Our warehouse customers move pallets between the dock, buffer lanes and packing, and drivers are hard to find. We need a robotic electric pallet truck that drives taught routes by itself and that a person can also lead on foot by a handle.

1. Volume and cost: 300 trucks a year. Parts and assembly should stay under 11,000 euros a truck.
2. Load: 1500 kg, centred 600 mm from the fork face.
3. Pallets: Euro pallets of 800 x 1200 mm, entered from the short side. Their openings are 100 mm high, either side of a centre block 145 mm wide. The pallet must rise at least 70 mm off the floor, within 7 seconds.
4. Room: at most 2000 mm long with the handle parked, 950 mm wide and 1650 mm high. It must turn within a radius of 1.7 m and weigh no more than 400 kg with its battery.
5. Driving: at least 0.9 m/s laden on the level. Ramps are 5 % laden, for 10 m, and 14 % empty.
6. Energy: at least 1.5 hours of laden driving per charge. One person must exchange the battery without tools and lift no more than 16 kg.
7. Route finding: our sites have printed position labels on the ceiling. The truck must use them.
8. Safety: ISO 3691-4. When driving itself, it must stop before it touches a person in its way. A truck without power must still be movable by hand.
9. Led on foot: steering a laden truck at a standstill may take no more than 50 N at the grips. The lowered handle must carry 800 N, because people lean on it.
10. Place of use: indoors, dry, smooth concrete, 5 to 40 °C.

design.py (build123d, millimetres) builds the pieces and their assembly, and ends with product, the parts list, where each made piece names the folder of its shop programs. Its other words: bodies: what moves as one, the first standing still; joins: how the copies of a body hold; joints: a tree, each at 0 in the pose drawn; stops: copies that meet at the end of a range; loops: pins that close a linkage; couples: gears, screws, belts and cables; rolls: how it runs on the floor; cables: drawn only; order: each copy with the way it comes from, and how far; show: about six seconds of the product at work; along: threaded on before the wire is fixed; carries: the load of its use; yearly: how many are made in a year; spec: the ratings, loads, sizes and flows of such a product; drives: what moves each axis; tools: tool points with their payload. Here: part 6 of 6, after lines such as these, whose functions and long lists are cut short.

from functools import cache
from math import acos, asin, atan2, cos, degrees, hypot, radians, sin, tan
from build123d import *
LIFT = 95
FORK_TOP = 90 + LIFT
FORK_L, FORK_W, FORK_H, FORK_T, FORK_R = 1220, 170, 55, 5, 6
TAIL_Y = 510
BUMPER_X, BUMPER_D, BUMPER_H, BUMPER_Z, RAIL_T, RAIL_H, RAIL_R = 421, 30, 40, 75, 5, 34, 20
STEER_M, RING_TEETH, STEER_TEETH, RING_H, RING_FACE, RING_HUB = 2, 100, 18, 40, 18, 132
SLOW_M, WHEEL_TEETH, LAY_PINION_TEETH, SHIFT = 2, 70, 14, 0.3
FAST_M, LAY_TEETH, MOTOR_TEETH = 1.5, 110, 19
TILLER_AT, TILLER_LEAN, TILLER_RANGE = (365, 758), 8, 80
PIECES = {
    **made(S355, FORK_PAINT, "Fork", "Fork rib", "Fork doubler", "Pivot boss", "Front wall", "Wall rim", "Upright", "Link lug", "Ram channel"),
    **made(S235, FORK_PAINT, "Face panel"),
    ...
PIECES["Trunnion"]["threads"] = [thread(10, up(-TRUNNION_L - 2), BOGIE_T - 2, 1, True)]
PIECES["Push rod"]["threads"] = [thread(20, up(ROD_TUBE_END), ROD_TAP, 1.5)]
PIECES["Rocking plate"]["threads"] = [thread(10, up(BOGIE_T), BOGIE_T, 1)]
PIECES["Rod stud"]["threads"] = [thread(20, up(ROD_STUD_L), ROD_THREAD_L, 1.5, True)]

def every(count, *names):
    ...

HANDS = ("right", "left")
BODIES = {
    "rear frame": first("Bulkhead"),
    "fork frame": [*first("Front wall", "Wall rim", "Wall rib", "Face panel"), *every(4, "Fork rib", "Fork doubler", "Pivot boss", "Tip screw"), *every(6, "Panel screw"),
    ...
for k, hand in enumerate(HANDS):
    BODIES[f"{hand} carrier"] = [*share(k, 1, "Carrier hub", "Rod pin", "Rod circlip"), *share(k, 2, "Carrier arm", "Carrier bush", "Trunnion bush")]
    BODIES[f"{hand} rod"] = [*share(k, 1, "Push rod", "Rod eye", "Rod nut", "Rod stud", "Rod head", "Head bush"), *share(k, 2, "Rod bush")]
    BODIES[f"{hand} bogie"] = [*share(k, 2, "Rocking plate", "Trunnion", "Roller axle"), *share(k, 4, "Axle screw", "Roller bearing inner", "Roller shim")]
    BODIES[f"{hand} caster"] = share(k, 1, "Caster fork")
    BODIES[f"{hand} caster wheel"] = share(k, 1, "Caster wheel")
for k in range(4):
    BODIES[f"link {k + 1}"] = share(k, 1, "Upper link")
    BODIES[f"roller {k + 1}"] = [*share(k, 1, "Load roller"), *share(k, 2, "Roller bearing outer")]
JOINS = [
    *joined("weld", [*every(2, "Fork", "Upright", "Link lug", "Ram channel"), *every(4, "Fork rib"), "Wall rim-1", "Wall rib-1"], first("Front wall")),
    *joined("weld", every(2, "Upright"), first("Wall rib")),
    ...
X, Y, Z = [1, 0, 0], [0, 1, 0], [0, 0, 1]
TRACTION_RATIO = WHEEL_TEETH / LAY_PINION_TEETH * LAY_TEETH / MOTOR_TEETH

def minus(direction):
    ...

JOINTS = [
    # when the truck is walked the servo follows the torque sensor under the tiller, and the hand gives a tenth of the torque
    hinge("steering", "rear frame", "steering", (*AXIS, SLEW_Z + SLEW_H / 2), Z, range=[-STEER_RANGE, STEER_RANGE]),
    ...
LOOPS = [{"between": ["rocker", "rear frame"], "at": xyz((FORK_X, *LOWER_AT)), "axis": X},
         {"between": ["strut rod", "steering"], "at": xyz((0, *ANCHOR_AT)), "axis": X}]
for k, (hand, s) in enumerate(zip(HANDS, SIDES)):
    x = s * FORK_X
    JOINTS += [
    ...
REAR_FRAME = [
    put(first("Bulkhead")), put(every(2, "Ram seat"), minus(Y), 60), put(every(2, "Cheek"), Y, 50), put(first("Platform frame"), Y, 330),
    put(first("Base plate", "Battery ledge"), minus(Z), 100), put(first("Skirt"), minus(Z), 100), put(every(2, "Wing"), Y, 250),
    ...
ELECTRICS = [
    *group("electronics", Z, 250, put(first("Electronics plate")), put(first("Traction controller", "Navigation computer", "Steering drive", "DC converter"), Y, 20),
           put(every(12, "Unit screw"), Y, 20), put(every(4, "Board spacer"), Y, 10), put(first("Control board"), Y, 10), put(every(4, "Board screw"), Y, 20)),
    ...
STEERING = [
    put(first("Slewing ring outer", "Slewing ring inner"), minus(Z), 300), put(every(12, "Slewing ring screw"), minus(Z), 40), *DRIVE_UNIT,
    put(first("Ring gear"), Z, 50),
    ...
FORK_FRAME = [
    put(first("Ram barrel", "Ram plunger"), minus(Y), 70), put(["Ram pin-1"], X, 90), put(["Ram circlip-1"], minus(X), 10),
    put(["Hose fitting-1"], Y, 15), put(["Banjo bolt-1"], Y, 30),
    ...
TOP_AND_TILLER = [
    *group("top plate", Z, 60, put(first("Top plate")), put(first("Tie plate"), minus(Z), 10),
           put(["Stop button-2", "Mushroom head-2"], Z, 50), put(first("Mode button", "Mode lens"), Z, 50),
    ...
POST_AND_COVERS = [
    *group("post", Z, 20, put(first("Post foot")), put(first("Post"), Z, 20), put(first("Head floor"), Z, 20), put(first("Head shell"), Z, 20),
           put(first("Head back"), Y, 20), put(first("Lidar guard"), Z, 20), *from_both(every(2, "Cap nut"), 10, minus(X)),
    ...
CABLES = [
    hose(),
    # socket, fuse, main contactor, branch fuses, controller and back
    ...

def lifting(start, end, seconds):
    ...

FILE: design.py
product = {
    "name": "Self-driving pallet truck 1500 kg",
    "yearly": 300,
    "pieces": PIECES,
    "bodies": BODIES,
    "joins": JOINS,
    "joints": JOINTS,
    "loops": LOOPS,
    "stops": [{"joint": "tiller", "at": 0, "between": ["Lug pin-1", "Hub lug-1"]},
              {"joint": "tiller", "at": TILLER_RANGE, "between": ["Lug pin-1", "Hub lug-1"]},
              {"joint": "lift", "at": 0, "between": ["Ram plunger-1", "Ram barrel-1"]},
              {"joint": "lift", "at": -LIFT, "between": ["Ram plunger-1", "Ram barrel-1"]}],
    "couples": [{"follows": "steering pinion", "drive": "steering", "ratio": -RING_TEETH / STEER_TEETH, "between": ["Steering pinion-1", "Ring gear-1"]},
                {"follows": "lay shaft", "drive": "traction", "ratio": -WHEEL_TEETH / LAY_PINION_TEETH, "between": ["Lay shaft-1", "Wheel gear-1"]},
                {"follows": "rotor", "drive": "lay shaft", "ratio": -LAY_TEETH / MOTOR_TEETH, "between": ["Motor pinion-1", "Lay gear-1"]}],
    "rolls": {"along": minus(Y), "driven_by": "traction",
              "wheels": [["traction", "Drive wheel-1"], *[[f"roller {n}", f"Load roller-{n}"] for n in range(1, 5)],
                         *[[f"{hand} caster wheel", f"Caster wheel-{k + 1}"] for k, hand in enumerate(HANDS)]]},
    "drives": [
        # 3.2 Nm rated and 8 Nm peak at the motor, 96 % through the two stages
        {"joint": "traction", "by": ["Motor stator-1", "Motor rotor-1"], "rated": round(3.2 * TRACTION_RATIO * 0.96), "peak": round(8 * TRACTION_RATIO * 0.96),
         "speed": round(2660 * 6 / TRACTION_RATIO), "brake": True},
        # 0.64 Nm at 3000 rpm, 40:1 and 100:18, 87 % in all
        {"joint": "steering", "by": ["Steering servo-1", "Servo shaft-1"], "rated": 124, "peak": 250, "speed": 81},
        # a 40 mm plunger at 140 bar and at the relief valve's 160; what holds the load is the pack's check valve, not a brake
        {"joint": "lift", "by": ["Ram barrel-1", "Ram plunger-1"], "rated": 17500, "peak": 20000, "speed": 17, "brake": True}],
    "tools": [{"on": "Fork-1", "at": [0, -600, FORK_TOP], "payload_kg": 1500}],
    "carries": [{"on": every(2, "Fork"), "newtons": 14700}],
    "spec": {"size": [2 * BUMPER_X, FORK_L + TAIL_Y + RAIL_T + BUMPER_D, None], "grams": 335000, "volts": 24,
             "loads": [{"joint": "tiller", "newtons": 800}]},  # an adult's weight on the lowered tiller
    "cables": CABLES,
    "order": [*REAR_FRAME, *ELECTRICS, *STEERING, *FORK_FRAME, *TOP_AND_TILLER, *POST_AND_COVERS],
    "show": [*lifting(0, -LIFT, 1),
             {"move": {"traction": 450}, "seconds": 1.3},
             *lifting(-LIFT, 0, 1.2),
             {"move": {"tiller": 45, "throttle": 25}, "seconds": 0.6},
             {"move": {"traction": 0}, "seconds": 1.3},
             {"move": {"steering": 70, "throttle": 0}, "seconds": 0.9},
             {"move": {"steering": -40}, "seconds": 1.3},
             {"move": {"steering": 0, "tiller": 0}, "seconds": 0.7}],
}
